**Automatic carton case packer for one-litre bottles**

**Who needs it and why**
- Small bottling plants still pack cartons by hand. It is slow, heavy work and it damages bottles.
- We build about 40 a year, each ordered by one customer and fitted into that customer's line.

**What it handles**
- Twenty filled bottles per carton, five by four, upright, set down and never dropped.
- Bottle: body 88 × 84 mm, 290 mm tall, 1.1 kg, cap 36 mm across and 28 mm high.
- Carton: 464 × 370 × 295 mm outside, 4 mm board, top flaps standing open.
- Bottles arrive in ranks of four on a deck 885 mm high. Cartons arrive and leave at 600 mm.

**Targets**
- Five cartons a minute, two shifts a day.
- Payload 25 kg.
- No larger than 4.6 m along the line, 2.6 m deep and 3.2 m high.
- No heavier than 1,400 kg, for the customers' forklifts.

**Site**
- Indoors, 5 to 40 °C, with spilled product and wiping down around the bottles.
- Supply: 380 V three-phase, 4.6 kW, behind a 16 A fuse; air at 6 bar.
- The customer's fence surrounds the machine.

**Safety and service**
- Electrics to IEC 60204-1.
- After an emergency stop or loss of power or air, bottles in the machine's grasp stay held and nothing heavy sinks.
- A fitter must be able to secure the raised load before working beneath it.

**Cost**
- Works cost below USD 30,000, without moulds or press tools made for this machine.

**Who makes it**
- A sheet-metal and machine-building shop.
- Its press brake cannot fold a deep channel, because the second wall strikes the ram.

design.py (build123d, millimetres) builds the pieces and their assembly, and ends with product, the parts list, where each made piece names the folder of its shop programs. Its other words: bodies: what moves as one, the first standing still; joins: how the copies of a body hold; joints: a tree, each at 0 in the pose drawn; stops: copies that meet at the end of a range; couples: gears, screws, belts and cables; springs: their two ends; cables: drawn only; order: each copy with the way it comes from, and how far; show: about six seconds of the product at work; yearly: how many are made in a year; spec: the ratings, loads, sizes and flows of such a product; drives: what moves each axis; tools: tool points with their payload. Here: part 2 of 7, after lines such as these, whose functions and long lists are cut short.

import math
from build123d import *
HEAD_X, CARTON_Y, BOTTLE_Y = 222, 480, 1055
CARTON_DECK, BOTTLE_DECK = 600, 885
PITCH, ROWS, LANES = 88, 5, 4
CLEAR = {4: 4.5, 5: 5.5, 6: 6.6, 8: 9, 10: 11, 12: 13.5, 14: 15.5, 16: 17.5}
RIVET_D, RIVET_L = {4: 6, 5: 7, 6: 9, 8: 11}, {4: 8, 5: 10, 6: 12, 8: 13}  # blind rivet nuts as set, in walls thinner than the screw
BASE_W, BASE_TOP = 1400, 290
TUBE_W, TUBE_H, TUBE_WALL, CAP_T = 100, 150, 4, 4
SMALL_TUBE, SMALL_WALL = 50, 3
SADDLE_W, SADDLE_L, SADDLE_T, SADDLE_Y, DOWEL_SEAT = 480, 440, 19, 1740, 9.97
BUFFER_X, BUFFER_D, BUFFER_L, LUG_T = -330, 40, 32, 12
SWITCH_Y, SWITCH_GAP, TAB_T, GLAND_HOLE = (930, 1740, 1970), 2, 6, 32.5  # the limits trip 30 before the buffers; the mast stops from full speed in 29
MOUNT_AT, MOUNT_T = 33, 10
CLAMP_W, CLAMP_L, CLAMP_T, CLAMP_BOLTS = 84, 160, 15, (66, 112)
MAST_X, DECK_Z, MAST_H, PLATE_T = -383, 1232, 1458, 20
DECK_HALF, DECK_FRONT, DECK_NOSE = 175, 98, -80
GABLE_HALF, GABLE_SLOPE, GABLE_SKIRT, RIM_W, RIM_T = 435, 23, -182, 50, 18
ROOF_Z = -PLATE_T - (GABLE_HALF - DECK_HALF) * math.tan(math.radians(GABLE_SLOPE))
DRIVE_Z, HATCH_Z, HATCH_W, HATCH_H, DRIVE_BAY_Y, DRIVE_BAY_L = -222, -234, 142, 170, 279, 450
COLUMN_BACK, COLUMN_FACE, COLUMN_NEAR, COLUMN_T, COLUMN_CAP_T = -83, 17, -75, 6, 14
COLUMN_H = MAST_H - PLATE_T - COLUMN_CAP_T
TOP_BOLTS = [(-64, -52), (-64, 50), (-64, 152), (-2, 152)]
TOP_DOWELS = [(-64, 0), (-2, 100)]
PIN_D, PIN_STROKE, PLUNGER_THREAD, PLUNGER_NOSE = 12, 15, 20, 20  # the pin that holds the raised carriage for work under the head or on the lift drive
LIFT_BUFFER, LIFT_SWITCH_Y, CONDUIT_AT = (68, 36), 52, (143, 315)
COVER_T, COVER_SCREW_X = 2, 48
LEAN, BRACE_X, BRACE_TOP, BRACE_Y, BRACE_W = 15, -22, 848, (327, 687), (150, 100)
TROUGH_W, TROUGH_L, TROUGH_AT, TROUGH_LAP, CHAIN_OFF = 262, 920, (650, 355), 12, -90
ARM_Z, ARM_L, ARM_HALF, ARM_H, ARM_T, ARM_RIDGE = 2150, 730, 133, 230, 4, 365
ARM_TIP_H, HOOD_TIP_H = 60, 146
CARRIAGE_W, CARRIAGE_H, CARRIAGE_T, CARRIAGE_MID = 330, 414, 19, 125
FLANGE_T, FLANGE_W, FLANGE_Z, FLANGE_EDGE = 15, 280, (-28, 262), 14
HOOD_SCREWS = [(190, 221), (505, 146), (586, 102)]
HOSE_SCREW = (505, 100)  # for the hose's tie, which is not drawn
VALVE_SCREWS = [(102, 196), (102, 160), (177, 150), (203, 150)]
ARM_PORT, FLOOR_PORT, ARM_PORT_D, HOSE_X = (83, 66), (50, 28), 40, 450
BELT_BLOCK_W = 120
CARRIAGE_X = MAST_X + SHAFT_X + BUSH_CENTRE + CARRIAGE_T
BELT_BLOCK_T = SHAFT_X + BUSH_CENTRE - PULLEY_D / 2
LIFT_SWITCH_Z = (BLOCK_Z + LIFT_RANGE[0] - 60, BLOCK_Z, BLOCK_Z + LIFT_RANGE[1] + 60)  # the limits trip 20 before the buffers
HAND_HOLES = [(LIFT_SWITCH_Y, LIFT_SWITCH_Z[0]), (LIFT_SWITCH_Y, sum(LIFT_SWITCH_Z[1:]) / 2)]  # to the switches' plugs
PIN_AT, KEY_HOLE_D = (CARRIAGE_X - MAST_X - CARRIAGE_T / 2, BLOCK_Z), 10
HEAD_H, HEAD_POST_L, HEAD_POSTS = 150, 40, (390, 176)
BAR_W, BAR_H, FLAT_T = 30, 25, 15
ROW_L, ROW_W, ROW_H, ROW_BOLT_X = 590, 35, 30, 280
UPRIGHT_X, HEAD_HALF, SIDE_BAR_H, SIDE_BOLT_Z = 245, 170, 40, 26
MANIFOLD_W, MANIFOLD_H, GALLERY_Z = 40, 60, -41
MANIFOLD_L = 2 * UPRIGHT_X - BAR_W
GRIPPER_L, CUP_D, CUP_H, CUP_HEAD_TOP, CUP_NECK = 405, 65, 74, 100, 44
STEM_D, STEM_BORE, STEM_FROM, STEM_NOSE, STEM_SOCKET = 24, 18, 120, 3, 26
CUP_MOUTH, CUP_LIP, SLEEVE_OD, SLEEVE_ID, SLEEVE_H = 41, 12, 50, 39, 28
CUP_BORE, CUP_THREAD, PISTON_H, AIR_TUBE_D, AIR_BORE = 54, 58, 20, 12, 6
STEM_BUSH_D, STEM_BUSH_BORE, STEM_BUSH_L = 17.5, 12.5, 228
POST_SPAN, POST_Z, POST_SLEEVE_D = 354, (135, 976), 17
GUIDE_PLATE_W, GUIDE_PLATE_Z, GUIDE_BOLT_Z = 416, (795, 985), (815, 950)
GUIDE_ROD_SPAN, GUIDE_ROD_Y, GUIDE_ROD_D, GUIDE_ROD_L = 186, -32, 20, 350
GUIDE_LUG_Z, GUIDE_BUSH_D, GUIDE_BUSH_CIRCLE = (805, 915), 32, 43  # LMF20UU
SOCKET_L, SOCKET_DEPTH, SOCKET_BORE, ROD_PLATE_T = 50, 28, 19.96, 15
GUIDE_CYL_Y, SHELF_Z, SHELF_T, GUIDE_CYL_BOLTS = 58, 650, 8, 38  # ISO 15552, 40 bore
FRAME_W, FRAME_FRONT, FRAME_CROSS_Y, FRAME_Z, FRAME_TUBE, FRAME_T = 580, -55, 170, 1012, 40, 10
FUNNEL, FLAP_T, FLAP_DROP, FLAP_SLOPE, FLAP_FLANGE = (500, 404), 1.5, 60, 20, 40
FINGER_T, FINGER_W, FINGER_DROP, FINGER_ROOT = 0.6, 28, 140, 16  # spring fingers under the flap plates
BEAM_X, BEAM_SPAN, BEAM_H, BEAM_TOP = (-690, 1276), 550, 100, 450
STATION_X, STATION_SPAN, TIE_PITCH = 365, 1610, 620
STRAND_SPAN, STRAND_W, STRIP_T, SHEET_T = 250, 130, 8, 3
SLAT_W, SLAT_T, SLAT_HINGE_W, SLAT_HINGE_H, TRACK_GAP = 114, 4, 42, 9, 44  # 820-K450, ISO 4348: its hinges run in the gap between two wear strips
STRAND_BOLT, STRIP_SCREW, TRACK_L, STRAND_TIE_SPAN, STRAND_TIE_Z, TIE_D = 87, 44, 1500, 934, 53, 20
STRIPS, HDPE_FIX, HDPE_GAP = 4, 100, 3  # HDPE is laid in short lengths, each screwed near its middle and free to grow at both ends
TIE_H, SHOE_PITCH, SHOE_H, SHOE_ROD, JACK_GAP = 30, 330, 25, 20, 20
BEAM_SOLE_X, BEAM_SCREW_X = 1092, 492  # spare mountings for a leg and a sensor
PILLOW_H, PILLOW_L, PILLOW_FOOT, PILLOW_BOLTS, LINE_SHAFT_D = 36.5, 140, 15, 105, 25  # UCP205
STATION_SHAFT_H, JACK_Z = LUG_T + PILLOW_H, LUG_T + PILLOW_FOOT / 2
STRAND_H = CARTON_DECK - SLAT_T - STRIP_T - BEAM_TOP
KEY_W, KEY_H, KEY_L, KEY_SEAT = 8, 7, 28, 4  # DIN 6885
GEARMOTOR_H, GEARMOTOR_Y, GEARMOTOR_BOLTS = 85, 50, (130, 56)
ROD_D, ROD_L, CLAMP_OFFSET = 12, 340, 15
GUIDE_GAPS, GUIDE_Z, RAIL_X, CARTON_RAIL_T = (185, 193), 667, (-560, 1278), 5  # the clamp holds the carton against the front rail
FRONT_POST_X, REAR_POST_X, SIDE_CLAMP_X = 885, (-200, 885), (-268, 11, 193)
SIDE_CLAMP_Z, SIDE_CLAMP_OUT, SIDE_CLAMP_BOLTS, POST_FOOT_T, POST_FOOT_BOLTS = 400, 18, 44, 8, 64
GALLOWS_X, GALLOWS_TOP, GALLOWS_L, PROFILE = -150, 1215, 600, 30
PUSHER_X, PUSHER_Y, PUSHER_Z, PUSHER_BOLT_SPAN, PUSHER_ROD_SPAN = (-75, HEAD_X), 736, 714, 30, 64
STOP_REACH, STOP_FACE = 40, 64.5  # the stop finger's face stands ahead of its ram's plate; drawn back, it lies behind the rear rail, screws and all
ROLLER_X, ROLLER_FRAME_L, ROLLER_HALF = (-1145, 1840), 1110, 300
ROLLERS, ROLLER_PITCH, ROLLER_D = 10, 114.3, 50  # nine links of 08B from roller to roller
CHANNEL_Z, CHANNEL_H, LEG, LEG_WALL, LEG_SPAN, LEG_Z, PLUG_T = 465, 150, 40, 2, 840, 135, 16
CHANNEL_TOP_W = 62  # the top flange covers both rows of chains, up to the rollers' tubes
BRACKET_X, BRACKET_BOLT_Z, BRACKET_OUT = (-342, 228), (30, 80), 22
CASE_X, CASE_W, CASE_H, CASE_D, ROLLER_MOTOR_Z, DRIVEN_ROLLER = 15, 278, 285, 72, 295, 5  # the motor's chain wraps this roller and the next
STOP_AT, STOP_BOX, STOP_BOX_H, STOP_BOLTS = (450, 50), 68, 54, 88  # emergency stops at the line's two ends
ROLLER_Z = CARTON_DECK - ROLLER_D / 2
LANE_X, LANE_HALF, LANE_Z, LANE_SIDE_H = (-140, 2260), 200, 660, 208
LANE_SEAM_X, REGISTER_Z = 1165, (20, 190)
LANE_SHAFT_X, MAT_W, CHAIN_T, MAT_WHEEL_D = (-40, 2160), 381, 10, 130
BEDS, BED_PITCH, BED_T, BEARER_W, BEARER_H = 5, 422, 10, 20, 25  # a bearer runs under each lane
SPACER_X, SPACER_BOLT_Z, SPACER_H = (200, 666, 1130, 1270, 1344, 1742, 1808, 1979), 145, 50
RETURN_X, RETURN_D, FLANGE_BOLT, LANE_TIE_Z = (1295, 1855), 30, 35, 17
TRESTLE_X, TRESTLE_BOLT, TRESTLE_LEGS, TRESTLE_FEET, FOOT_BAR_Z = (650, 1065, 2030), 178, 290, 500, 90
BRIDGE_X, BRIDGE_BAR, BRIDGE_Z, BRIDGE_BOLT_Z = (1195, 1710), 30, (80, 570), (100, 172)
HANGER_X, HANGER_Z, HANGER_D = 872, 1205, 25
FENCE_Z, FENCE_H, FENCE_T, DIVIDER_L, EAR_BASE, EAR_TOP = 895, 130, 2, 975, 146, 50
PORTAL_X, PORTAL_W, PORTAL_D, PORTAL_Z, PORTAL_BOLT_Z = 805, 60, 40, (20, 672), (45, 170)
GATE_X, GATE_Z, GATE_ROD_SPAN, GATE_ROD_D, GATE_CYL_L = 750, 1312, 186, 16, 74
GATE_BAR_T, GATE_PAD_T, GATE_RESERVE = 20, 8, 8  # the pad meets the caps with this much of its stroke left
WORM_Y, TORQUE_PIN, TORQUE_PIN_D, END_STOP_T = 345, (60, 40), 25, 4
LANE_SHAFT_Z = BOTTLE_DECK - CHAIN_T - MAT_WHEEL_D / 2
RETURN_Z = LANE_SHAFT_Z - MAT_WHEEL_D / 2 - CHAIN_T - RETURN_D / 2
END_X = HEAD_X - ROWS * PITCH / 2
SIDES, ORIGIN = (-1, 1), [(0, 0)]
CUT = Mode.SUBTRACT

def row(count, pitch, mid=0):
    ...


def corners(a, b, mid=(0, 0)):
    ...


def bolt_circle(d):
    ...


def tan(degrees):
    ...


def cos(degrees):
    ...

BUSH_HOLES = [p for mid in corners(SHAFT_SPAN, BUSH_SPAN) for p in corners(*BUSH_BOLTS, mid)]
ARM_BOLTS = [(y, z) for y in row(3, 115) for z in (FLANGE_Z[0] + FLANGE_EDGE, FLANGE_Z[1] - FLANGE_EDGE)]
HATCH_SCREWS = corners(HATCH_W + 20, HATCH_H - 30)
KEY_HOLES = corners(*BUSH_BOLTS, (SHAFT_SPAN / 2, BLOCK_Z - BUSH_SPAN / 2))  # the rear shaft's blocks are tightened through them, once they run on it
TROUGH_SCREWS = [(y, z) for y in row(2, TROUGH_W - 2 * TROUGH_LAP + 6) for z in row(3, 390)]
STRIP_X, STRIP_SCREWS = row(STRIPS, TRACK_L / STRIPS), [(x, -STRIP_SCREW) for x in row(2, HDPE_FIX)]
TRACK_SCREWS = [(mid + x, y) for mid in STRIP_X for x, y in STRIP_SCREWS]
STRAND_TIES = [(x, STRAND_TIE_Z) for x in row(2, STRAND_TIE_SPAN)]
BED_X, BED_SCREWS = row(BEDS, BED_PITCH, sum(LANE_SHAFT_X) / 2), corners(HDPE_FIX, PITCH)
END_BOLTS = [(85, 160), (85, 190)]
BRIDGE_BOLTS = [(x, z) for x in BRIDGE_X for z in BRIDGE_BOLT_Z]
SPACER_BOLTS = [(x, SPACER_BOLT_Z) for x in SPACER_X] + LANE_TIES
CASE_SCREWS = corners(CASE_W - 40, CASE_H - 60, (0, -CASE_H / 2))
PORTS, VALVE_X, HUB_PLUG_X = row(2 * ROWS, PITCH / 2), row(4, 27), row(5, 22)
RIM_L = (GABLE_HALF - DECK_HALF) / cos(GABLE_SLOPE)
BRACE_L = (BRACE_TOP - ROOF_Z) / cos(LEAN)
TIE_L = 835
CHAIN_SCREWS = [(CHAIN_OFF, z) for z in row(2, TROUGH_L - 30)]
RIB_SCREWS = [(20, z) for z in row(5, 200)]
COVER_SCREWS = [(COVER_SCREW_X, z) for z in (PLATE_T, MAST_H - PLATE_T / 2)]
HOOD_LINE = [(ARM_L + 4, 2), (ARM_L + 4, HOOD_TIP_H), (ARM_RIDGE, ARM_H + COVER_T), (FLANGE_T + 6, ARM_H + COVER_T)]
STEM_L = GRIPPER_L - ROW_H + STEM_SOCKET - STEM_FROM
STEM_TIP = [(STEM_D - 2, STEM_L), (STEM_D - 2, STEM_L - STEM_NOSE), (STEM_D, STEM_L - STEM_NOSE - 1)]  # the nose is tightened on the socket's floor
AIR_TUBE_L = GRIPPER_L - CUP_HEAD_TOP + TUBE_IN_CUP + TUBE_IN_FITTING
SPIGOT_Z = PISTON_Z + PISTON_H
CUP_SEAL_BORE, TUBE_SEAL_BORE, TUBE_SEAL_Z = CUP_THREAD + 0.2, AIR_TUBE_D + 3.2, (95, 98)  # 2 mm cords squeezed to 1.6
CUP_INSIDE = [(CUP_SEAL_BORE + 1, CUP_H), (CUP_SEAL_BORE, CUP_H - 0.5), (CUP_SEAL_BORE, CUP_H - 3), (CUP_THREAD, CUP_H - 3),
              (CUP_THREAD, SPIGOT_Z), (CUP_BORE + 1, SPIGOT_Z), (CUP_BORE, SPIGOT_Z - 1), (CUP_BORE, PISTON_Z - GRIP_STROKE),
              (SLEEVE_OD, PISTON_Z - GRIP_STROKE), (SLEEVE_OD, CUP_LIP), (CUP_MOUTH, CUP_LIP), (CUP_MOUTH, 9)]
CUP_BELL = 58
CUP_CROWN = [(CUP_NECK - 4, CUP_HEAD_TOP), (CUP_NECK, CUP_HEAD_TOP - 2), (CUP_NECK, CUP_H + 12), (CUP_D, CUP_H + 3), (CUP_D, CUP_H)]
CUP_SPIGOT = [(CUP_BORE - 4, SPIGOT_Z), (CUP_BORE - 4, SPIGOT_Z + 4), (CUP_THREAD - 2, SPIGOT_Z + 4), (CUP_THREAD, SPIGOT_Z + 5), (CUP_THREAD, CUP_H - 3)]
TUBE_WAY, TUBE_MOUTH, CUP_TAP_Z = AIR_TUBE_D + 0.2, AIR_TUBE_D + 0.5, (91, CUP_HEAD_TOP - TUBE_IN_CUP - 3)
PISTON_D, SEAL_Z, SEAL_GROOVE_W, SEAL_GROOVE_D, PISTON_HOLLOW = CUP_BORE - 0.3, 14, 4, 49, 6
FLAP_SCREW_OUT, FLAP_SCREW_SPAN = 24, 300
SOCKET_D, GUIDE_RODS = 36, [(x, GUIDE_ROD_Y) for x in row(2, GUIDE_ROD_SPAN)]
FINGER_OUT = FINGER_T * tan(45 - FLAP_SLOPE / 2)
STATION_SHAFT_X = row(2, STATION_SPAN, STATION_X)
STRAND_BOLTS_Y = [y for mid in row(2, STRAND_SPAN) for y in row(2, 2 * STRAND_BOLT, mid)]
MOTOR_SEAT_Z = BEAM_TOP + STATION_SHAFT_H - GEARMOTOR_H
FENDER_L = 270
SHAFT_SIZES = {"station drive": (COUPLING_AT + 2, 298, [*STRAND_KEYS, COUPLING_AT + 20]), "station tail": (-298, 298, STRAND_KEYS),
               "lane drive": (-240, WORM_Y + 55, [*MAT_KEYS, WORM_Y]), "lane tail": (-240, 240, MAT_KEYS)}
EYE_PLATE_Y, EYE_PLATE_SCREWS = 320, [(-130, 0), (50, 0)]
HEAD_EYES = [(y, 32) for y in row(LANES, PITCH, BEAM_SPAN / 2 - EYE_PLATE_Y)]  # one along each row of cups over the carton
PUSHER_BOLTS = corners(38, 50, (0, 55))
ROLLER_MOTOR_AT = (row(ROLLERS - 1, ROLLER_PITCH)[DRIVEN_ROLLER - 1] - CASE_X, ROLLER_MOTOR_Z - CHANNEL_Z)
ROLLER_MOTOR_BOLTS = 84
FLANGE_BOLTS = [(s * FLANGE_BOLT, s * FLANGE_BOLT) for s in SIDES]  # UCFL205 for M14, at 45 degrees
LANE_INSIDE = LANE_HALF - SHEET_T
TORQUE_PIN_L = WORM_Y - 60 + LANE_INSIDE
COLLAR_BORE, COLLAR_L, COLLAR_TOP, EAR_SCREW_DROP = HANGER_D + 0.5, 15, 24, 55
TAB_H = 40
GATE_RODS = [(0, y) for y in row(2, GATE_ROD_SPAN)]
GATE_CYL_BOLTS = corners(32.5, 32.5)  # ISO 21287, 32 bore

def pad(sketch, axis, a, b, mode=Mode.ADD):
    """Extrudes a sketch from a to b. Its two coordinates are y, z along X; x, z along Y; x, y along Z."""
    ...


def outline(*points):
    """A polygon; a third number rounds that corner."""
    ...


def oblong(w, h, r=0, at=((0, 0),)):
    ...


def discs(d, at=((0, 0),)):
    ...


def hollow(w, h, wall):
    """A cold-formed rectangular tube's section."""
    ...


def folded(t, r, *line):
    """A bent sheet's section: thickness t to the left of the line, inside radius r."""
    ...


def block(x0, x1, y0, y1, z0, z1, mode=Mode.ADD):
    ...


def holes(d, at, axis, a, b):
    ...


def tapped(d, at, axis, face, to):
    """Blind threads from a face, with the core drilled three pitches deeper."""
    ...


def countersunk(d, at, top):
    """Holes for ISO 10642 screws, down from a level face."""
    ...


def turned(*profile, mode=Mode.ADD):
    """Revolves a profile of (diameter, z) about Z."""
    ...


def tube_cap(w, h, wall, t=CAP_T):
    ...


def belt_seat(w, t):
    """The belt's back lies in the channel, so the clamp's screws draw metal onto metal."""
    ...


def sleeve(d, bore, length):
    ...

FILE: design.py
def make_gable_rim():
    skew = RIM_T * tan(GABLE_SLOPE)
    with BuildPart() as p:
        pad(outline((0, 0), (RIM_L, 0), (RIM_L - skew, RIM_T), (-skew, RIM_T)), "X", -RIM_W / 2, RIM_W / 2)
    return p.part


def make_column():
    lip = COLUMN_FACE - COLUMN_T
    with BuildPart() as p:
        pad(folded(COLUMN_T, 8, (lip, DECK_HALF), (COLUMN_BACK, DECK_HALF), (COLUMN_BACK, COLUMN_NEAR), (lip, COLUMN_NEAR)), "Z", 0, COLUMN_H)
        pad(oblong(HATCH_W, HATCH_H, 12, HAND_HOLES), "X", COLUMN_BACK, 0, CUT)
        holes(5, [(y + u, z + v) for y, z in HAND_HOLES for u, v in HATCH_SCREWS], "X", COLUMN_BACK, 0)
        holes(KEY_HOLE_D, KEY_HOLES, "X", COLUMN_BACK, 0)
    return p.part


def make_column_face():
    with BuildPart() as p:
        block(-COLUMN_T, 0, COLUMN_NEAR, DECK_HALF, 0, COLUMN_H)
        pad(oblong(120, 300, 12, [(3, COLUMN_H)]), "X", -COLUMN_T, 0, CUT)  # idler window
        holes(12, [(LIFT_SWITCH_Y, z) for z in LIFT_SWITCH_Z], "X", -COLUMN_T, 0)  # M12 x 1 proximity switches
        holes(KEY_HOLE_D, KEY_HOLES, "X", -COLUMN_T, 0)
    return p.part


def make_column_cap():
    with BuildPart() as p:
        pad(outline((COLUMN_BACK, COLUMN_NEAR, 14), (-47, COLUMN_NEAR), (-47, 70, 10), (COLUMN_FACE, 70), (COLUMN_FACE, DECK_HALF), (COLUMN_BACK, DECK_HALF, 14)), "Z", 0, COLUMN_CAP_T)
        holes(10, TOP_BOLTS, "Z", 0, COLUMN_CAP_T)
        holes(DOWEL_SEAT, TOP_DOWELS, "Z", 0, COLUMN_CAP_T)  # faced and reamed after welding, true to the deck's seats
    return p.part


def make_buffer_lug():
    root, r = COLUMN_FACE - LIFT_BUFFER[0], BUFFER_D / 2
    with BuildPart() as p:
        pad(outline((root, -8), (-r, -8, 4), (-r, -r, 6), (r, -r, 6), (r, 25, 6), (root, 25)), "Z", 0, PLATE_T)  # its root passes between belt and bushings
        Hole(8 / 2)
    return p.part


def make_pin_lug():
    root = -45 - PIN_AT[0]
    with BuildPart() as p:
        pad(outline((root, -35), (24, -35, 12), (24, 35, 12), (root, 35)), "Y", 0, LUG_T)
        holes(PLUNGER_THREAD, ORIGIN, "Y", 0, LUG_T)  # M20 x 1.5
    return p.part


def make_conduit_bracket():
    root = BRACE_X + SMALL_TUBE / 2 - CONDUIT_AT[0]
    with BuildPart() as p:
        pad(outline((root, -28), (28, -28, 12), (28, 28, 12), (root, 28)), "Z", 0, TAB_T)
        Hole(GLAND_HOLE / 2)
    return p.part


def brace(w):
    skew = w * tan(LEAN)
    with BuildPart() as p:
        pad(hollow(SMALL_TUBE, w, SMALL_WALL), "Z", -w, BRACE_L + w)
        pad(outline((-w, -skew), (w, skew), (w, BRACE_L + skew), (-w, BRACE_L - skew)), "X", -SMALL_TUBE, SMALL_TUBE, Mode.INTERSECT)
        # the trough laps over the front brace's rear edge and the rear brace's front edge
        dy, dz = TROUGH_AT[0] - BRACE_Y[BRACE_W.index(w)], TROUGH_AT[1] - ROOF_Z
        across, along = (dy - dz * tan(LEAN)) * cos(LEAN), (dy * tan(LEAN) + dz) * cos(LEAN)
        holes(RIVET_D[5], [(across + y, along + z) for y, z in TROUGH_SCREWS if abs(across + y) < w / 2], "X", 0, SMALL_TUBE / 2)
    return p.part


def make_front_brace():
    return brace(BRACE_W[0])


def make_rear_brace():
    return brace(BRACE_W[1])


def make_brace_tie():
    with BuildPart() as p:
        pad(hollow(SMALL_TUBE, SMALL_TUBE, SMALL_WALL), "Y", 0, TIE_L)
        holes(7, [(0, 100)], "Z", -SMALL_TUBE / 2, 0)  # vent
    return p.part


def make_trough():
    with BuildPart() as p:
        pad(oblong(TROUGH_W, TROUGH_L, 4), "X", 0, COVER_T)
        holes(CLEAR[5], TROUGH_SCREWS + CHAIN_SCREWS + RIB_SCREWS, "X", 0, COVER_T)
    return p.part


def make_trough_rib():
    with BuildPart() as p:
        pad(oblong(30, TROUGH_L, at=[(RIB_SCREWS[0][0], 0)]), "X", 0, FLAT_T)
        holes(CLEAR[5], RIB_SCREWS, "X", 0, FLAT_T)
    return p.part


def make_cover_lug():
    with BuildPart() as p:
        pad(outline((-20, -PLATE_T), (20, -PLATE_T), (20, 14, 6), (-20, 14, 6)), "Y", 0, LUG_T)
        holes(6, ORIGIN, "Y", 0, LUG_T)
    return p.part


def make_yellow_cover():
    with BuildPart() as p:
        pad(folded(COVER_T, 2, (0, 80), (0, -COVER_T), (DECK_FRONT - 2, -COVER_T)), "Z", 2, MAST_H)
        block(0, 7, -COVER_T, 80, MAST_H - PLATE_T - 3, MAST_H, CUT)
        holes(CLEAR[6], COVER_SCREWS, "Y", -COVER_T, 0)
    return p.part


# ======== Carriage and arm

def make_carriage():
    with BuildPart() as p:
        pad(oblong(CARRIAGE_W, CARRIAGE_H, 4), "Z", -CARRIAGE_T, 0)
        tapped(8, BUSH_HOLES, "Z", -CARRIAGE_T, 12 - CARRIAGE_T)
        holes(12, [(y, z - CARRIAGE_MID) for y, z in ARM_BOLTS], "Z", -CARRIAGE_T, 0)
        with Locations(*corners(*CLAMP_BOLTS)):
            Hole(CLEAR[8] / 2)
        holes(PIN_D + 0.5, [(0, -CARRIAGE_T / 2)], "X", CARRIAGE_W / 2, CARRIAGE_W / 2 - PIN_STROKE)  # for the lock pin
    return p.part


def make_belt_block():
    return belt_seat(BELT_BLOCK_W, BELT_BLOCK_T)


def make_arm_flange():
    with BuildPart() as p:
        pad(oblong(FLANGE_W, FLANGE_Z[1] - FLANGE_Z[0], 6, [(0, sum(FLANGE_Z) / 2)]), "X", 0, FLANGE_T)
        pad(oblong(190, 160, 25, [(0, ARM_H / 2)]), "X", 0, FLANGE_T, CUT)
        holes(CLEAR[12], ARM_BOLTS, "X", 0, FLANGE_T)
    return p.part


def make_arm():
    with BuildPart() as p:
        pad(folded(ARM_T, 4, (-ARM_HALF, ARM_H), (-ARM_HALF, 0), (ARM_HALF - ARM_T, 0)), "X", FLANGE_T, ARM_L)
        pad(outline((ARM_RIDGE - 2, ARM_H), (ARM_L, ARM_TIP_H), (ARM_L, ARM_H)), "Y", -ARM_HALF, ARM_HALF, CUT)
        holes(ARM_PORT_D, [ARM_PORT], "Y", -ARM_HALF, ARM_HALF)
        holes(4, [*HOOD_SCREWS, HOSE_SCREW], "Y", -ARM_HALF, ARM_HALF)
        holes(CLEAR[4], VALVE_SCREWS, "Y", -ARM_HALF, 0)
        holes(CLEAR[12], corners(*HEAD_POSTS, (HEAD_X - CARRIAGE_X, 0)), "Z", 0, ARM_T)
        holes(ARM_PORT_D, [(HOSE_X, 0)], "Z", 0, ARM_T)
        holes(GLAND_HOLE, [FLOOR_PORT], "Z", 0, ARM_T)
    return p.part


def make_arm_back():
    # welded on, as a channel this deep would strike the brake's ram
    with BuildPart() as p:
        pad(outline((FLANGE_T, 0), (ARM_L, 0), (ARM_L, ARM_TIP_H), (ARM_RIDGE - 2, ARM_H), (FLANGE_T, ARM_H)), "Y", -ARM_T, 0)
        holes(4, HOOD_SCREWS, "Y", -ARM_T, 0)
    return p.part


def make_arm_rib():
    half, high = ARM_HALF - ARM_T, ARM_H - 2 * ARM_T
    with BuildPart() as p:
        pad(outline((8 - half, 0), (half - 8, 0), (half, 8), (half, high), (-half, high), (-half, 8)), "X", -ARM_T, 0)
        pad(oblong(190, 150, 30, [(0, high / 2)]), "X", -ARM_T, 0, CUT)
    return p.part


def make_arm_pad():
    with BuildPart() as p:
        pad(oblong(50, HEAD_POSTS[1] + 50, 6), "Z", 0, PLATE_T)
        holes(12, [(0, y) for y in row(2, HEAD_POSTS[1])], "Z", 0, PLATE_T)
    return p.part


def make_hood():
    with BuildPart() as p:
        pad(folded(COVER_T, 2, *HOOD_LINE), "Y", -ARM_HALF, ARM_HALF)
    return p.part


def make_hood_skirt():
    with BuildPart() as p:
        pad(outline(*HOOD_LINE, (FLANGE_T + 6, ARM_H - 18), (ARM_RIDGE + 20, ARM_H - 24), (ARM_L - 15, 2)), "Y", 0, COVER_T)
        holes(CLEAR[4], HOOD_SCREWS, "Y", 0, COVER_T)
    return p.part


def name_plate(w, h):
    with BuildPart() as p:
        pad(oblong(w, h, 3), "Y", -1, 0)
    return p.part


def make_arm_plate():
    return name_plate(295, 60)


# ======== Head

def make_head_post():
    return sleeve(30, 14, HEAD_POST_L)


def make_top_bar():
    end = UPRIGHT_X - BAR_W / 2
    with BuildPart() as p:
        Box(2 * end, BAR_W, BAR_H)
        holes(CLEAR[12], [(x, 0) for x in row(2, HEAD_POSTS[0])], "Z", -BAR_H, BAR_H)
        for s in SIDES:
            tapped(8, ORIGIN, "X", s * end, s * (end - 18))
    return p.part


def make_top_cross_bar():
    with BuildPart() as p:
        Box(BAR_W, 2 * HEAD_HALF, BAR_H)
        holes(CLEAR[8], [(y, 0) for y in row(3, HEAD_POSTS[1] / 2)], "X", -BAR_W, BAR_W)
        for s in SIDES:
            tapped(8, ORIGIN, "Y", s * HEAD_HALF, s * (HEAD_HALF - 18))
    return p.part


def make_head_upright():
    with BuildPart() as p:
        block(-18, 18, -FLAT_T / 2, FLAT_T / 2, 8, HEAD_H)
        holes(CLEAR[8], [(0, SIDE_BOLT_Z), (0, HEAD_H - BAR_H / 2)], "Y", -FLAT_T, FLAT_T)
    return p.part


def make_side_bar():
    end = ROW_BOLT_X - BAR_W / 2
    with BuildPart() as p:
        block(-end, end, -FLAT_T / 2, FLAT_T / 2, 0, SIDE_BAR_H)
        holes(8, [(s * UPRIGHT_X, SIDE_BOLT_Z) for s in SIDES], "Y", -FLAT_T, FLAT_T)
        for s in SIDES:
            tapped(6, [(0, BAR_H / 2)], "X", s * end, s * (end - 18))
    return p.part


def make_cross_bar():
    with BuildPart() as p:
        block(-BAR_W / 2, BAR_W / 2, -200, 260, 0, BAR_H)
        holes(CLEAR[8], [(0, y) for y in row(LANES + 1, PITCH, PITCH / 2)], "Z", 0, BAR_H)  # with a place for a fifth lane
        holes(CLEAR[6], [(y, BAR_H / 2) for y in row(2, 2 * HEAD_HALF - FLAT_T)], "X", -BAR_W, BAR_W)
    return p.part


def make_row_bar():
    stems = [(x, 0) for x in row(ROWS, PITCH)]
    with BuildPart() as p:
        block(-ROW_L / 2, ROW_L / 2, -ROW_W / 2, ROW_W / 2, 0, ROW_H)
        holes(STEM_D, stems, "Z", 0, STEM_SOCKET - STEM_NOSE)  # M24 x 1.5
        holes(STEM_D - 1.5, stems, "Z", 0, STEM_SOCKET)  # its floor seats the spring
        holes(TUBE_WAY, stems, "Z", 0, ROW_H)
        holes(8, [(s * ROW_BOLT_X, 0) for s in SIDES], "Z", 0, ROW_H)
    return p.part


def make_manifold():
    end = MANIFOLD_L / 2
    with BuildPart() as p:
        block(-end, end, -MANIFOLD_W / 2, MANIFOLD_W / 2, -MANIFOLD_H, 0)
        holes(22.5, [(0, GALLERY_Z)], "X", -end, end)
        for s in SIDES:
            holes(24, [(0, GALLERY_Z)], "X", s * end, s * (end - 15))  # M24 x 1.5 plugs
            tapped(8, [(0, -BAR_H / 2)], "X", s * end, s * (end - 18))
        holes(5, [(x, GALLERY_Z) for x in PORTS], "Y", -MANIFOLD_W, MANIFOLD_W)
        holes(12, [(HOSE_X + CARRIAGE_X - HEAD_X, 0)], "Z", GALLERY_Z, 0)  # M12 x 1 inlet
    return p.part


def make_stem():
    with BuildPart() as p:
        turned((STEM_BORE, STEM_L), *STEM_TIP, (STEM_D, 1), (STEM_D - 2, 0), (STEM_BORE, 0))
    return p.part


def make_air_tube():
    d, length = AIR_TUBE_D, AIR_TUBE_L
    with BuildPart() as p:
        turned((AIR_BORE, 0), (d - 2, 0), (d, 1), (d, length - 1), (d - 2, length), (AIR_BORE, length))
    return p.part


def make_stem_bush():
    """It stands on the cup's head, guides the air tube in the stem and seats the spring."""
    return sleeve(STEM_BUSH_D, STEM_BUSH_BORE, STEM_BUSH_L)


def make_cup():
    with BuildPart() as p:
        turned((CUP_BELL, 0), (CUP_D - 2, 0), (CUP_D, 1), (CUP_D, CUP_H), *CUP_INSIDE)
    return p.part


def make_cup_head():
    (lo, hi), (start, end) = TUBE_SEAL_Z, CUP_TAP_Z
    with BuildPart() as p:
        turned((11, SPIGOT_Z), *CUP_SPIGOT, (CUP_THREAD - 3, CUP_H - 3), (CUP_THREAD - 3, CUP_H), *CUP_CROWN[::-1], (TUBE_MOUTH, CUP_HEAD_TOP),
               (TUBE_MOUTH, hi), (TUBE_SEAL_BORE, hi), (TUBE_SEAL_BORE, lo), (TUBE_MOUTH, lo), (TUBE_MOUTH, start), (AIR_TUBE_D, start), (AIR_TUBE_D, end), (11, end))
    return p.part


def make_piston():
    with BuildPart() as p:
        turned((SLEEVE_ID, 0), (PISTON_D - 1, 0), (PISTON_D, 0.5), (PISTON_D, PISTON_H), (0, PISTON_H), (0, PISTON_HOLLOW), (SLEEVE_ID, PISTON_HOLLOW))
        lo, hi = row(2, SEAL_GROOVE_W, SEAL_Z)
        turned((SEAL_GROOVE_D, lo), (CUP_BORE, lo), (CUP_BORE, hi), (SEAL_GROOVE_D, hi), mode=CUT)
    return p.part


# ======== Carton guide unit

def make_guide_post():
    with BuildPart() as p:
        pad(hollow(SMALL_TUBE, SMALL_TUBE, SMALL_WALL), "Z", 0, POST_Z[1] - POST_Z[0])
        holes(POST_SLEEVE_D + 0.2, [(0, z - POST_Z[0]) for z in GUIDE_BOLT_Z], "Y", -SMALL_TUBE, SMALL_TUBE)
    return p.part


def make_post_sleeve():
    return sleeve(POST_SLEEVE_D, CLEAR[10], SMALL_TUBE)


def make_post_gusset():
    with BuildPart() as p:
        pad(outline((0, 0), (90, 0), (90, 10), (8, 180), (0, 180)), "X", -3, 3)
    return p.part


def make_guide_plate():
    high = GUIDE_PLATE_Z[1] - GUIDE_PLATE_Z[0]
    with BuildPart() as p:
        pad(oblong(GUIDE_PLATE_W, high, 4, [(0, high / 2)]), "Y", 0, LUG_T)
        holes(10, [(x, z - GUIDE_PLATE_Z[0]) for x in row(2, POST_SPAN) for z in GUIDE_BOLT_Z], "Y", 0, LUG_T)
    return p.part


def make_guide_lug():
    with BuildPart() as p:
        with BuildSketch():
            Circle(31)
            Rectangle(62, -GUIDE_ROD_Y, align=(Align.CENTER, Align.MIN))
        extrude(amount=PLATE_T)
        Hole(GUIDE_BUSH_D / 2)  # H7, LMF20UU
        tapped(5, bolt_circle(GUIDE_BUSH_CIRCLE), "Z", PLATE_T, PLATE_T - 11)
    return p.part


def make_cylinder_shelf():
    with BuildPart() as p:
        pad(folded(SHELF_T, 10, (-SHELF_T, 240), (-SHELF_T, 0), (GUIDE_CYL_Y + 34, 0)), "X", -45, 45)
        holes(CLEAR[6], corners(GUIDE_CYL_BOLTS, GUIDE_CYL_BOLTS, (0, GUIDE_CYL_Y)), "Z", 0, SHELF_T)
    return p.part


def square_tube(length, axis="X"):
    """40 x 40 x 2, with a vent in its underside."""
    with BuildPart() as p:
        pad(hollow(LEG, LEG, LEG_WALL), axis, -length / 2, length / 2)
        holes(7, [(0, length / 4) if axis == "Y" else (length / 4, 0)], "Z", -LEG / 2, 0)
    return p.part


def make_frame_bar():
    with BuildPart() as p:
        add(square_tube(FRAME_W - 2 * CAP_T))
        holes(POST_SLEEVE_D + 0.2, [(x, y - FRAME_FRONT - FRAME_TUBE / 2) for x, y in GUIDE_RODS], "Z", -FRAME_TUBE, FRAME_TUBE)
    return p.part


def make_frame_sleeve():
    return sleeve(POST_SLEEVE_D, CLEAR[10], FRAME_TUBE)


def make_frame_side():
    return square_tube(FRAME_CROSS_Y - FRAME_FRONT - 1.5 * FRAME_TUBE, "Y")


def make_frame_cap():
    return tube_cap(FRAME_TUBE, FRAME_TUBE, LEG_WALL)


def make_rod_plate():
    half, back = GUIDE_ROD_SPAN / 2 + 25, FRAME_CROSS_Y + FRAME_TUBE / 2 - 6
    right = [(half, FRAME_FRONT + 4, 4), (half, -10), (25, GUIDE_CYL_Y + 20), (25, back, 4)]
    with BuildPart() as p:
        pad(outline(*right, *[(-c[0], *c[1:]) for c in right[::-1]]), "Z", -ROD_PLATE_T, 0)
        holes(CLEAR[10], GUIDE_RODS, "Z", -ROD_PLATE_T, 0)  # the sockets find their places on its milled underside, and are bolted once the rods run in their bushings
        holes(13, [(0, GUIDE_CYL_Y)], "Z", -ROD_PLATE_T, 0)
    return p.part


def make_frame_top():
    half, front, back = FRAME_W / 2, FRAME_FRONT - CARTON_Y, FUNNEL[1] / 2 + FLAP_FLANGE
    with BuildPart() as p:
        pad(outline((-half - 34, front), (half, front), (half, back, 5), (-half, back, 5), (-half, front + 245), (-half - 34, front + 245)), "Z", -FRAME_T, 0)
        block(FRAME_TUBE - half, half - FRAME_TUBE, front + FRAME_TUBE, FRAME_CROSS_Y - FRAME_TUBE / 2 - CARTON_Y, -FRAME_T, 0, CUT)
        pad(oblong(FUNNEL[0] + 10, FUNNEL[1] + 10, 5), "Z", -FRAME_T, 0, CUT)
        holes(6, corners(FLAP_SCREW_SPAN, FUNNEL[1] + 2 * FLAP_SCREW_OUT) + corners(FUNNEL[0] + 2 * FLAP_SCREW_OUT, FLAP_SCREW_SPAN), "Z", -FRAME_T, 0)
        holes(CLEAR[10], [(x, y - CARTON_Y) for x, y in GUIDE_RODS], "Z", -FRAME_T, 0)
    return p.part


def flap_plate(lip, flange):
    reach = FLAP_DROP * tan(FLAP_SLOPE)
    with BuildPart() as p:
        pad(folded(FLAP_T, 2, (-reach, -FLAP_DROP), (0, 0), (FLAP_FLANGE, 0)), "X", -flange / 2, flange / 2)
        for s in SIDES:
            block(s * lip / 2, s * flange / 2, -2 * reach, 4, -FLAP_DROP - 1, FLAP_T, CUT)
        holes(CLEAR[6], [(x, FLAP_SCREW_OUT) for x in row(2, FLAP_SCREW_SPAN)], "Z", 0, FLAP_T)
    return p.part


def make_long_flap():
    return flap_plate(FUNNEL[0] - 58, FRAME_W)


def make_short_flap():
    return flap_plate(FUNNEL[1] - 58, FUNNEL[1] + 6)


def finger_comb(fingers, width):
    """Its tips enter the carton 30 inside the walls and spread leaning flaps. The bottles push them aside; the cups pass between them."""
    reach, edges = FINGER_DROP * tan(FLAP_SLOPE), [-width, *[x for mid in row(fingers, PITCH) for x in row(2, FINGER_W, mid)], width]
    with BuildPart() as p:
        pad(folded(FINGER_T, 2.5, (-reach, -FINGER_DROP), (0, 0), (FLAP_FLANGE - 2, 0)), "X", -width / 2, width / 2)
        with BuildSketch(Plane.XZ.rotated((-FLAP_SLOPE, 0, 0))):
            for a, b in zip(edges[::2], edges[1::2]):
                with Locations(((a + b) / 2, -FINGER_ROOT - FINGER_DROP)):
                    RectangleRounded(b - a, 2 * FINGER_DROP, 8)
        extrude(amount=FLAP_T, both=True, mode=CUT)
        holes(CLEAR[6], [(x, FLAP_SCREW_OUT - FINGER_OUT) for x in row(2, FLAP_SCREW_SPAN)], "Z", 0, FINGER_T)
    return p.part


def make_long_comb():
    return finger_comb(ROWS - 1, FLAP_SCREW_SPAN + 30)


def make_short_comb():
    return finger_comb(LANES - 1, FLAP_SCREW_SPAN + 30)


def make_rod_socket():
    with BuildPart() as p:
        pad(discs(SOCKET_D), "Z", -SOCKET_L, 0)
        Hole(10 / 2)
        turned((0, -SOCKET_L), (21, -SOCKET_L), (SOCKET_BORE, 0.5 - SOCKET_L), (SOCKET_BORE, SOCKET_DEPTH - SOCKET_L), (0, SOCKET_DEPTH - SOCKET_L), mode=CUT)
    return p.part


# ======== Carton station

def station_beam(post_feet, front_nuts):
    with BuildPart() as p:
        pad(hollow(SMALL_TUBE, BEAM_H, TUBE_WALL), "X", *BEAM_X)
        holes(CLEAR[10], [(x, 0) for mid in STATION_SHAFT_X for x in row(2, PILLOW_BOLTS, mid)], "Z", 0, BEAM_H / 2)
        holes(RIVET_D[6], [(x, 0) for mid in post_feet for x in row(2, POST_FOOT_BOLTS, mid)], "Z", 0, BEAM_H / 2)
        if front_nuts:
            holes(RIVET_D[6], [(x, 0) for x in front_nuts], "Y", -SMALL_TUBE / 2, 0)
    return p.part


def make_front_beam():
    return station_beam((FRONT_POST_X, GALLOWS_X), [*[x for mid in SIDE_CLAMP_X for x in row(2, SIDE_CLAMP_BOLTS, mid)], BEAM_SCREW_X])


def make_rear_beam():
    return station_beam(REAR_POST_X, ())


def make_backing_bar():
    with BuildPart() as p:
        pad(oblong(PILLOW_L, 38), "Z", -LUG_T, 0)
        holes(10, [(x, 0) for x in row(2, PILLOW_BOLTS)], "Z", -LUG_T, 0)
    return p.part


def make_jack_lug():
    """Its screw pushes a tail bearing along its slots, to take up the chains."""
    with BuildPart() as p:
        pad(outline((-15, -JACK_Z), (15, -JACK_Z), (15, 14, 6), (-15, 14, 6)), "X", 0, LUG_T)
        holes(8, ORIGIN, "X", 0, LUG_T)
    return p.part


def make_return_rod():
    with BuildPart() as p:
        pad(oblong(SHOE_ROD, SHOE_ROD), "Y", *row(2, BEAM_SPAN - SMALL_TUBE))
    return p.part


def make_eye_stand():
    with BuildPart() as p:
        pad(oblong(30, 240, 6, [(0, -102)]), "Y", 0, TAB_T)
        holes(12, ORIGIN, "Y", 0, TAB_T)
    return p.part


def stub_post(high):
    with BuildPart() as p:
        pad(hollow(SMALL_TUBE, SMALL_TUBE, SMALL_WALL), "Z", 0, high)
        holes(7, [(0, high / 2)], "Y", 0, SMALL_TUBE / 2)  # vent
    return p.part


def make_riser():
    return stub_post(BEAM_TOP - BEAM_H - BASE_TOP)

def make_station_tie():
    with BuildPart() as p:
        pad(hollow(SMALL_TUBE, TIE_H, TUBE_WALL), "Y", *row(2, BEAM_SPAN - SMALL_TUBE))
        holes(RIVET_D[8], [(0, y) for y in STRAND_BOLTS_Y], "Z", 0, TIE_H / 2)
    return p.part


def make_motor_stool():
    with BuildPart() as p:
        pad(hollow(TUBE_W, 80, TUBE_WALL), "Z", 0, MOTOR_SEAT_Z - MOUNT_T - BASE_TOP)
        holes(7, [(0, 30)], "Y", 0, 40)  # vent
    return p.part


def make_motor_seat():
    with BuildPart() as p:
        pad(oblong(160, TUBE_W, 6), "Z", -MOUNT_T, 0)
        holes(8, corners(*GEARMOTOR_BOLTS), "Z", -MOUNT_T, 0)
    return p.part


def make_motor_fender():
    with BuildPart() as p:
        pad(hollow(SMALL_TUBE, SMALL_TUBE, SMALL_WALL), "Y", -FENDER_L, 0)
    return p.part


def make_strand_side():
    web, end, flange = STRAND_W / 2, STATION_SPAN / 2 + 105, TRACK_L / 2 - 60
    with BuildPart() as p:
        pad(folded(SHEET_T, 3, (34 - web, STRAND_H), (-web, STRAND_H), (-web, SHEET_T), (-web - 36, SHEET_T)), "X", -end, end)
        right = [(flange, 0), (flange, 9), (end, 9, 8), (end, STRAND_H - 9, 45), (flange, STRAND_H - 9), (flange, STRAND_H)]
        pad(outline(*right, *[(-c[0], *c[1:]) for c in right[::-1]]), "Y", -STRAND_W, 0, Mode.INTERSECT)
        pad(oblong(240, 30, 14, [(s * end, STATION_SHAFT_H) for s in SIDES]), "Y", -STRAND_W, 0, CUT)  # the shafts slide in
        holes(CLEAR[8], [(x, -STRAND_BOLT) for x in row(3, TIE_PITCH)], "Z", 0, SHEET_T)
        holes(RIVET_D[5], TRACK_SCREWS, "Z", STRAND_H - SHEET_T, STRAND_H)
        holes(CLEAR[8], STRAND_TIES, "Y", -web, SHEET_T - web)
    return p.part


def make_strand_tie():
    return round_bar(TIE_D, STRAND_W - 2 * SHEET_T, 8, (0, 1))


def make_wear_strip():
    with BuildPart() as p:
        block(*row(2, TRACK_L / STRIPS - HDPE_GAP), -STRAND_W / 2, -TRACK_GAP / 2, -STRIP_T, 0)
        countersunk(5, STRIP_SCREWS, 0)
    return p.part


def line_shaft(start, end, keys):
    """Bright bar along Z, with keyways on its +Y side."""
    d = LINE_SHAFT_D
    with BuildPart() as p:
        turned((0, start), (d - 2, start), (d, start + 1), (d, end - 1), (d - 2, end), (0, end))
        with BuildSketch(Plane.XZ.offset(-d / 2)):
            with Locations(*[(0, z) for z in keys]):
                SlotOverall(KEY_L, KEY_W, rotation=90)
        extrude(amount=KEY_SEAT, mode=CUT)
    return p.part


def make_station_drive_shaft():
    return line_shaft(*SHAFT_SIZES["station drive"])


def make_station_tail_shaft():
    return line_shaft(*SHAFT_SIZES["station tail"])


def make_carton_rail():
    with BuildPart() as p:
        block(*RAIL_X, *row(2, CARTON_RAIL_T), -25, 25)
    return p.part


def round_bar(d, length, thread=0, ends=()):
    with BuildPart() as p:
        pad(discs(d), "Z", 0, length)
        for end in ends:
            tapped(thread, ORIGIN, "Z", end * length, abs(end * length - 20))
    return p.part


def make_rail_stem():
    return round_bar(ROD_D, 145)


def make_rail_post():
    return round_bar(ROD_D, ROD_L)


def post_foot(centre_screw):
    with BuildPart() as p:
        pad(oblong(90, 40, 6), "Z", 0, POST_FOOT_T)
        holes(CLEAR[6], [(x, 0) for x in row(2, POST_FOOT_BOLTS)], "Z", 0, POST_FOOT_T)
        if centre_screw:
            countersunk(centre_screw, ORIGIN, POST_FOOT_T)
    return p.part


def make_post_foot():
    return post_foot(0)


def make_gallows_foot():
    return post_foot(8)


def make_head_eye_plate():
    with BuildPart() as p:
        pad(outline((-195, -15, 4), (-100, -15), (-100, -50, 4), (120, -50, 4), (120, 12), (102, 48, 6), (-195, 48, 6)), "X", 0, SHEET_T)
        holes(12, HEAD_EYES, "X", 0, SHEET_T)  #: they see the head pass, and a bottle left hanging in it
        holes(CLEAR[5], EYE_PLATE_SCREWS, "X", 0, SHEET_T)
    return p.part


def make_pusher_post():
    return stub_post(PUSHER_Z - MOUNT_T - BEAM_TOP)


def make_pusher_seat():
    with BuildPart() as p:
        pad(oblong(70, 106, 6, [(0, 41)]), "Z", -MOUNT_T, 0)
        holes(6, PUSHER_BOLTS, "Z", -MOUNT_T, 0)
    return p.part


def make_stop_finger():
    with BuildPart() as p:
        block(-30, STOP_FACE, -STOP_REACH, 0, -15, 15)
        holes(CLEAR[6], [(x, 0) for x in row(2, PUSHER_BOLT_SPAN)], "Y", -STOP_REACH, 0)
    return p.part


def make_clamp_pad():
    with BuildPart() as p:
        pad(oblong(88, 36, 4), "Y", -GATE_PAD_T, 0)
    return p.part


# ======== Roller conveyors

def make_roller_channel():
    with BuildPart() as p:
        pad(folded(SHEET_T, 3, (CHANNEL_TOP_W, CHANNEL_H), (0, CHANNEL_H), (0, 0), (LEG, 0)), "X", -ROLLER_FRAME_L / 2, ROLLER_FRAME_L / 2)
        holes(CLEAR[8], [(x, ROLLER_Z - CHANNEL_Z) for x in row(ROLLERS, ROLLER_PITCH)], "Y", 0, SHEET_T)
        holes(RIVET_D[6], [(x, z) for x in BRACKET_X for z in BRACKET_BOLT_Z], "Y", 0, SHEET_T)
    return p.part


def upright_tube(length):
    with BuildPart() as p:
        pad(hollow(LEG, LEG, LEG_WALL), "Z", 0, length)
        holes(7, [(0, length / 2)], "X", -LEG / 2, 0)  # vent
    return p.part


def make_roller_leg():
    return upright_tube(CHANNEL_Z - LEG_Z)


def make_leg_cross():
    return square_tube(2 * (ROLLER_HALF - LEG), "Y")


def make_stretcher():
    return square_tube(LEG_SPAN - LEG)


def make_leg_plug():
    with BuildPart() as p:
        pad(oblong(LEG, LEG, 2 * LEG_WALL), "Z", -PLUG_T, 0)
        Hole(16 / 2)
    return p.part


def make_chain_case():
    half = CASE_W / 2
    with BuildPart() as p:
        pad(folded(SHEET_T, 3, (half - 30, COVER_T), (half, COVER_T), (half, CASE_D), (-half, CASE_D), (-half, COVER_T), (30 - half, COVER_T)), "Z", -CASE_H, 0)
        holes(40, [ROLLER_MOTOR_AT], "Y", CASE_D - SHEET_T, CASE_D)
        pad(oblong(CLEAR[8], 16, 4, corners(ROLLER_MOTOR_BOLTS, ROLLER_MOTOR_BOLTS, ROLLER_MOTOR_AT)), "Y", CASE_D - SHEET_T, CASE_D, CUT)  # slots to tension the chain
        holes(RIVET_D[5], CASE_SCREWS, "Y", 0, 10)
    return p.part


def make_chain_cover():
    low = -CASE_H - 5
    with BuildPart() as p:
        pad(folded(COVER_T, 2, (0, -1), (0, low), (CASE_D, low)), "X", -CASE_W / 2, CASE_W / 2)
        holes(CLEAR[5], CASE_SCREWS, "Y", 0, COVER_T)
    return p.part


def make_stop_plate():
    with BuildPart() as p:
        pad(oblong(STOP_BOLTS + 24, STOP_BOX, 6), "Z", 0, MOUNT_T)
        holes(5, [(x, 0) for x in row(2, STOP_BOLTS)], "Z", 0, MOUNT_T)
    return p.part


# ======== Bottle conveyor

def lane_side(rear, tail):
    shaft_z, ends = LANE_SHAFT_Z - LANE_Z, (LANE_SEAM_X + 1, LANE_X[1]) if tail else (LANE_X[0], LANE_SEAM_X)
    with BuildPart() as p:
        pad(folded(SHEET_T, 3, (0, LANE_SIDE_H), (0, 0), (LEG, 0)), "X", *ends)
        pad(oblong(230, 30, 14, [(LANE_X[tail], shaft_z)]), "Y", 0, SHEET_T, CUT)  # the shaft slides in
        holes(CLEAR[14], [(LANE_SHAFT_X[tail] + u, shaft_z + v) for u, v in FLANGE_BOLTS], "Y", 0, SHEET_T)
        holes(CLEAR[8], SPACER_BOLTS, "Y", 0, SHEET_T)
        holes(RIVET_D[6], BRIDGE_BOLTS if tail else END_BOLTS, "Y", 0, SHEET_T)
        holes(CLEAR[8], [(x, LANE_HALF - TRESTLE_BOLT) for x in TRESTLE_X], "Z", 0, SHEET_T)
        if tail:
            pad(oblong(CLEAR[8], 54, 4, [(x, RETURN_Z - LANE_Z - 12) for x in RETURN_X]), "Y", 0, SHEET_T, CUT)
        else:
            holes(TORQUE_PIN_D + 0.4 if rear else CLEAR[8], [TORQUE_PIN], "Y", 0, SHEET_T)
            holes(CLEAR[6], [(PORTAL_X, z) for z in PORTAL_BOLT_Z], "Y", 0, SHEET_T)
        if rear:
            mirror(about=Plane.XZ, mode=Mode.REPLACE)
    return p.part


def make_front_lane_side():
    return lane_side(rear=False, tail=False)


def make_rear_lane_side():
    return lane_side(rear=True, tail=False)


def make_front_tail_side():
    return lane_side(rear=False, tail=True)


def make_rear_tail_side():
    return lane_side(rear=True, tail=True)


def make_splice_strip():
    with BuildPart() as p:
        pad(oblong(36, LANE_SIDE_H - 24, 3, [(0, LANE_SIDE_H / 2)]), "Y", *row(2, SHEET_T))  # behind the seam
    return p.part


def make_portal_register():
    """The gate's portal stands plumb against it."""
    with BuildPart() as p:
        block(0, BRIDGE_BAR, -POST_FOOT_T, 0, *REGISTER_Z)
    return p.part


def make_bed_spacer():
    bolt_z = LANE_Z + SPACER_BOLT_Z - (BOTTLE_DECK - CHAIN_T - BED_T - BEARER_H)
    with BuildPart() as p:
        block(-10, 10, -LANE_INSIDE, LANE_INSIDE, -SPACER_H, 0)
        tapped(5, [(0, y) for y in row(LANES, PITCH)], "Z", 0, -14)
        for s in SIDES:
            tapped(8, [(0, bolt_z)], "Y", s * LANE_INSIDE, s * (LANE_INSIDE - 20))
    return p.part


def make_bed_bearer():
    clear = MAT_WHEEL_D / 2 + 5
    with BuildPart() as p:
        block(LANE_SHAFT_X[0] + clear, LANE_SHAFT_X[1] - clear, *row(2, BEARER_W), -BEARER_H, 0)
        countersunk(5, [(x, 0) for x in SPACER_X], 0)
        tapped(5, [(x, 0) for mid in BED_X for x in row(2, HDPE_FIX, mid)], "Z", 0, -14)
    return p.part


def make_wear_bed():
    with BuildPart() as p:
        pad(oblong(BED_PITCH - HDPE_GAP, 2 * LANE_INSIDE - HDPE_GAP), "Z", -BED_T, 0)
        countersunk(5, BED_SCREWS, 0)
    return p.part


def make_return_bar():
    return round_bar(RETURN_D, 2 * LANE_INSIDE, 8, (0, 1))


def make_lane_tie():
    return round_bar(TIE_D, 2 * LANE_INSIDE, 8, (0, 1))


def make_torque_pin():
    return round_bar(TORQUE_PIN_D, TORQUE_PIN_L, 8, (0, 1))


def make_lane_drive_shaft():
    return line_shaft(*SHAFT_SIZES["lane drive"])


def make_lane_tail_shaft():
    return line_shaft(*SHAFT_SIZES["lane tail"])


def trestle_plate(hole):
    with BuildPart() as p:
        pad(oblong(60, 2 * LANE_HALF - 4, 4), "Z", 0, POST_FOOT_T)
        holes(hole, [(0, s * TRESTLE_BOLT) for s in SIDES], "Z", 0, POST_FOOT_T)
    return p.part


def make_trestle_top():
    return trestle_plate(8)


def make_trestle_sole():
    return trestle_plate(CLEAR[8])


def make_long_leg():
    return upright_tube(LANE_Z - POST_FOOT_T - FOOT_BAR_Z - LEG)


def make_short_leg():
    return upright_tube(LANE_Z - 2 * POST_FOOT_T - BASE_TOP)


def make_foot_bar():
    with BuildPart() as p:
        pad(hollow(LEG, LEG, LEG_WALL), "Y", *row(2, TRESTLE_FEET + 60))
        holes(CLEAR[16], [(0, y) for y in row(2, TRESTLE_FEET)], "Z", -LEG, LEG)
    return p.part


def make_foot_boss():
    return make_leg_plug()


def make_bridge_post():
    with BuildPart() as p:
        pad(oblong(BRIDGE_BAR, BRIDGE_BAR), "Z", *BRIDGE_Z)
        holes(CLEAR[6], [(0, z) for z in BRIDGE_BOLT_Z], "Y", -BRIDGE_BAR, BRIDGE_BAR)
        holes(CLEAR[8], [(0, HANGER_Z - LANE_Z)], "Y", -BRIDGE_BAR, BRIDGE_BAR)
    return p.part


def make_hanger_rod():
    return round_bar(HANGER_D, 2 * LANE_HALF, 8, (0, 1))


def make_ear_collar():
    """A block on the hanger rod, to which a lane wall's ear is screwed."""
    half, low = EAR_TOP / 2, -EAR_SCREW_DROP - 12
    with BuildPart() as p:
        pad(outline((-half, low, 3), (half, low, 3), (half, COLLAR_TOP, 8), (-half, COLLAR_TOP, 8)), "Y", 0, COLLAR_L)
        holes(COLLAR_BORE, ORIGIN, "Y", 0, COLLAR_L)
        holes(6, [(0, -EAR_SCREW_DROP)], "Y", 0, COLLAR_L)
        holes(6, [(0, COLLAR_L / 2)], "Z", 0, COLLAR_TOP)
    return p.part


def fence(start, end, ears):
    """A lane wall that hangs by its ears; the tab at a divider's head stands in the end stop."""
    eye = HANGER_Z - FENCE_Z
    top = [c for x in ears[::-1] for c in ((x + EAR_BASE / 2, FENCE_H), (x + EAR_TOP / 2, eye - 45), (x + EAR_TOP / 2, eye + 28, 8),
                                          (x - EAR_TOP / 2, eye + 28, 8), (x - EAR_TOP / 2, eye - 45), (x - EAR_BASE / 2, FENCE_H))]
    with BuildPart() as p:
        pad(outline((start, 0), (end, 0, 5), (end, FENCE_H, 5), *top, (start, FENCE_H)), "Y", -FENCE_T / 2, FENCE_T / 2)
        if start == END_X:
            block(END_X - 8, END_X, -FENCE_T / 2, FENCE_T / 2, *row(2, TAB_H, FENCE_H / 2))
        holes(HANGER_D + 0.4, [(x, eye) for x in ears], "Y", -FENCE_T, FENCE_T)
        holes(CLEAR[6], [(x, eye - EAR_SCREW_DROP) for x in ears], "Y", -FENCE_T, FENCE_T)
    return p.part


def make_side_guide():
    return fence(DIVIDER_L + 3, LANE_X[1], BRIDGE_X)


def make_lane_divider():
    return fence(END_X, DIVIDER_L, (HANGER_X,))


def make_end_stop():
    out, face, low, sill = LANE_HALF + END_STOP_T, END_X - END_STOP_T, END_BOLTS[0][1] - 15, FENCE_Z - LANE_Z
    with BuildPart() as p:
        pad(folded(END_STOP_T, 4, (105, out), (face, out), (face, -out), (105, -out)), "Z", low, sill + FENCE_H)
        block(face, 60, -out, out, low, sill, CUT)
        pad(oblong(FENCE_T + 1, TAB_H + 2, at=[(y, sill + FENCE_H / 2) for y in row(LANES + 1, PITCH)]), "X", face, END_X, CUT)
        holes(CLEAR[6], END_BOLTS, "Y", -out, out)
    return p.part


def make_portal_post():
    with BuildPart() as p:
        pad(hollow(PORTAL_W, PORTAL_D, SMALL_WALL), "Z", *PORTAL_Z)
        holes(RIVET_D[6], [(0, z) for z in PORTAL_BOLT_Z], "Y", 0, PORTAL_D)
    return p.part


def make_portal_cap():
    return tube_cap(PORTAL_W, PORTAL_D, SMALL_WALL, SHEET_T)


def make_gate_beam():
    with BuildPart() as p:
        block(-35, PORTAL_X - GATE_X + 24, -LANE_HALF, LANE_HALF, 0, LUG_T)
        holes(20, GATE_RODS, "Z", 0, LUG_T)  # H7
        holes(CLEAR[6], GATE_CYL_BOLTS, "Z", 0, LUG_T)
    return p.part


def make_hanger_arm():
    root = PORTAL_X + PORTAL_W / 2 - HANGER_X
    with BuildPart() as p:
        pad(outline((root, -30), (25, -30, 8), (25, 70, 8), (root, 70)), "Y", -4, 4)
        holes(CLEAR[8], ORIGIN, "Y", -4, 4)
    return p.part
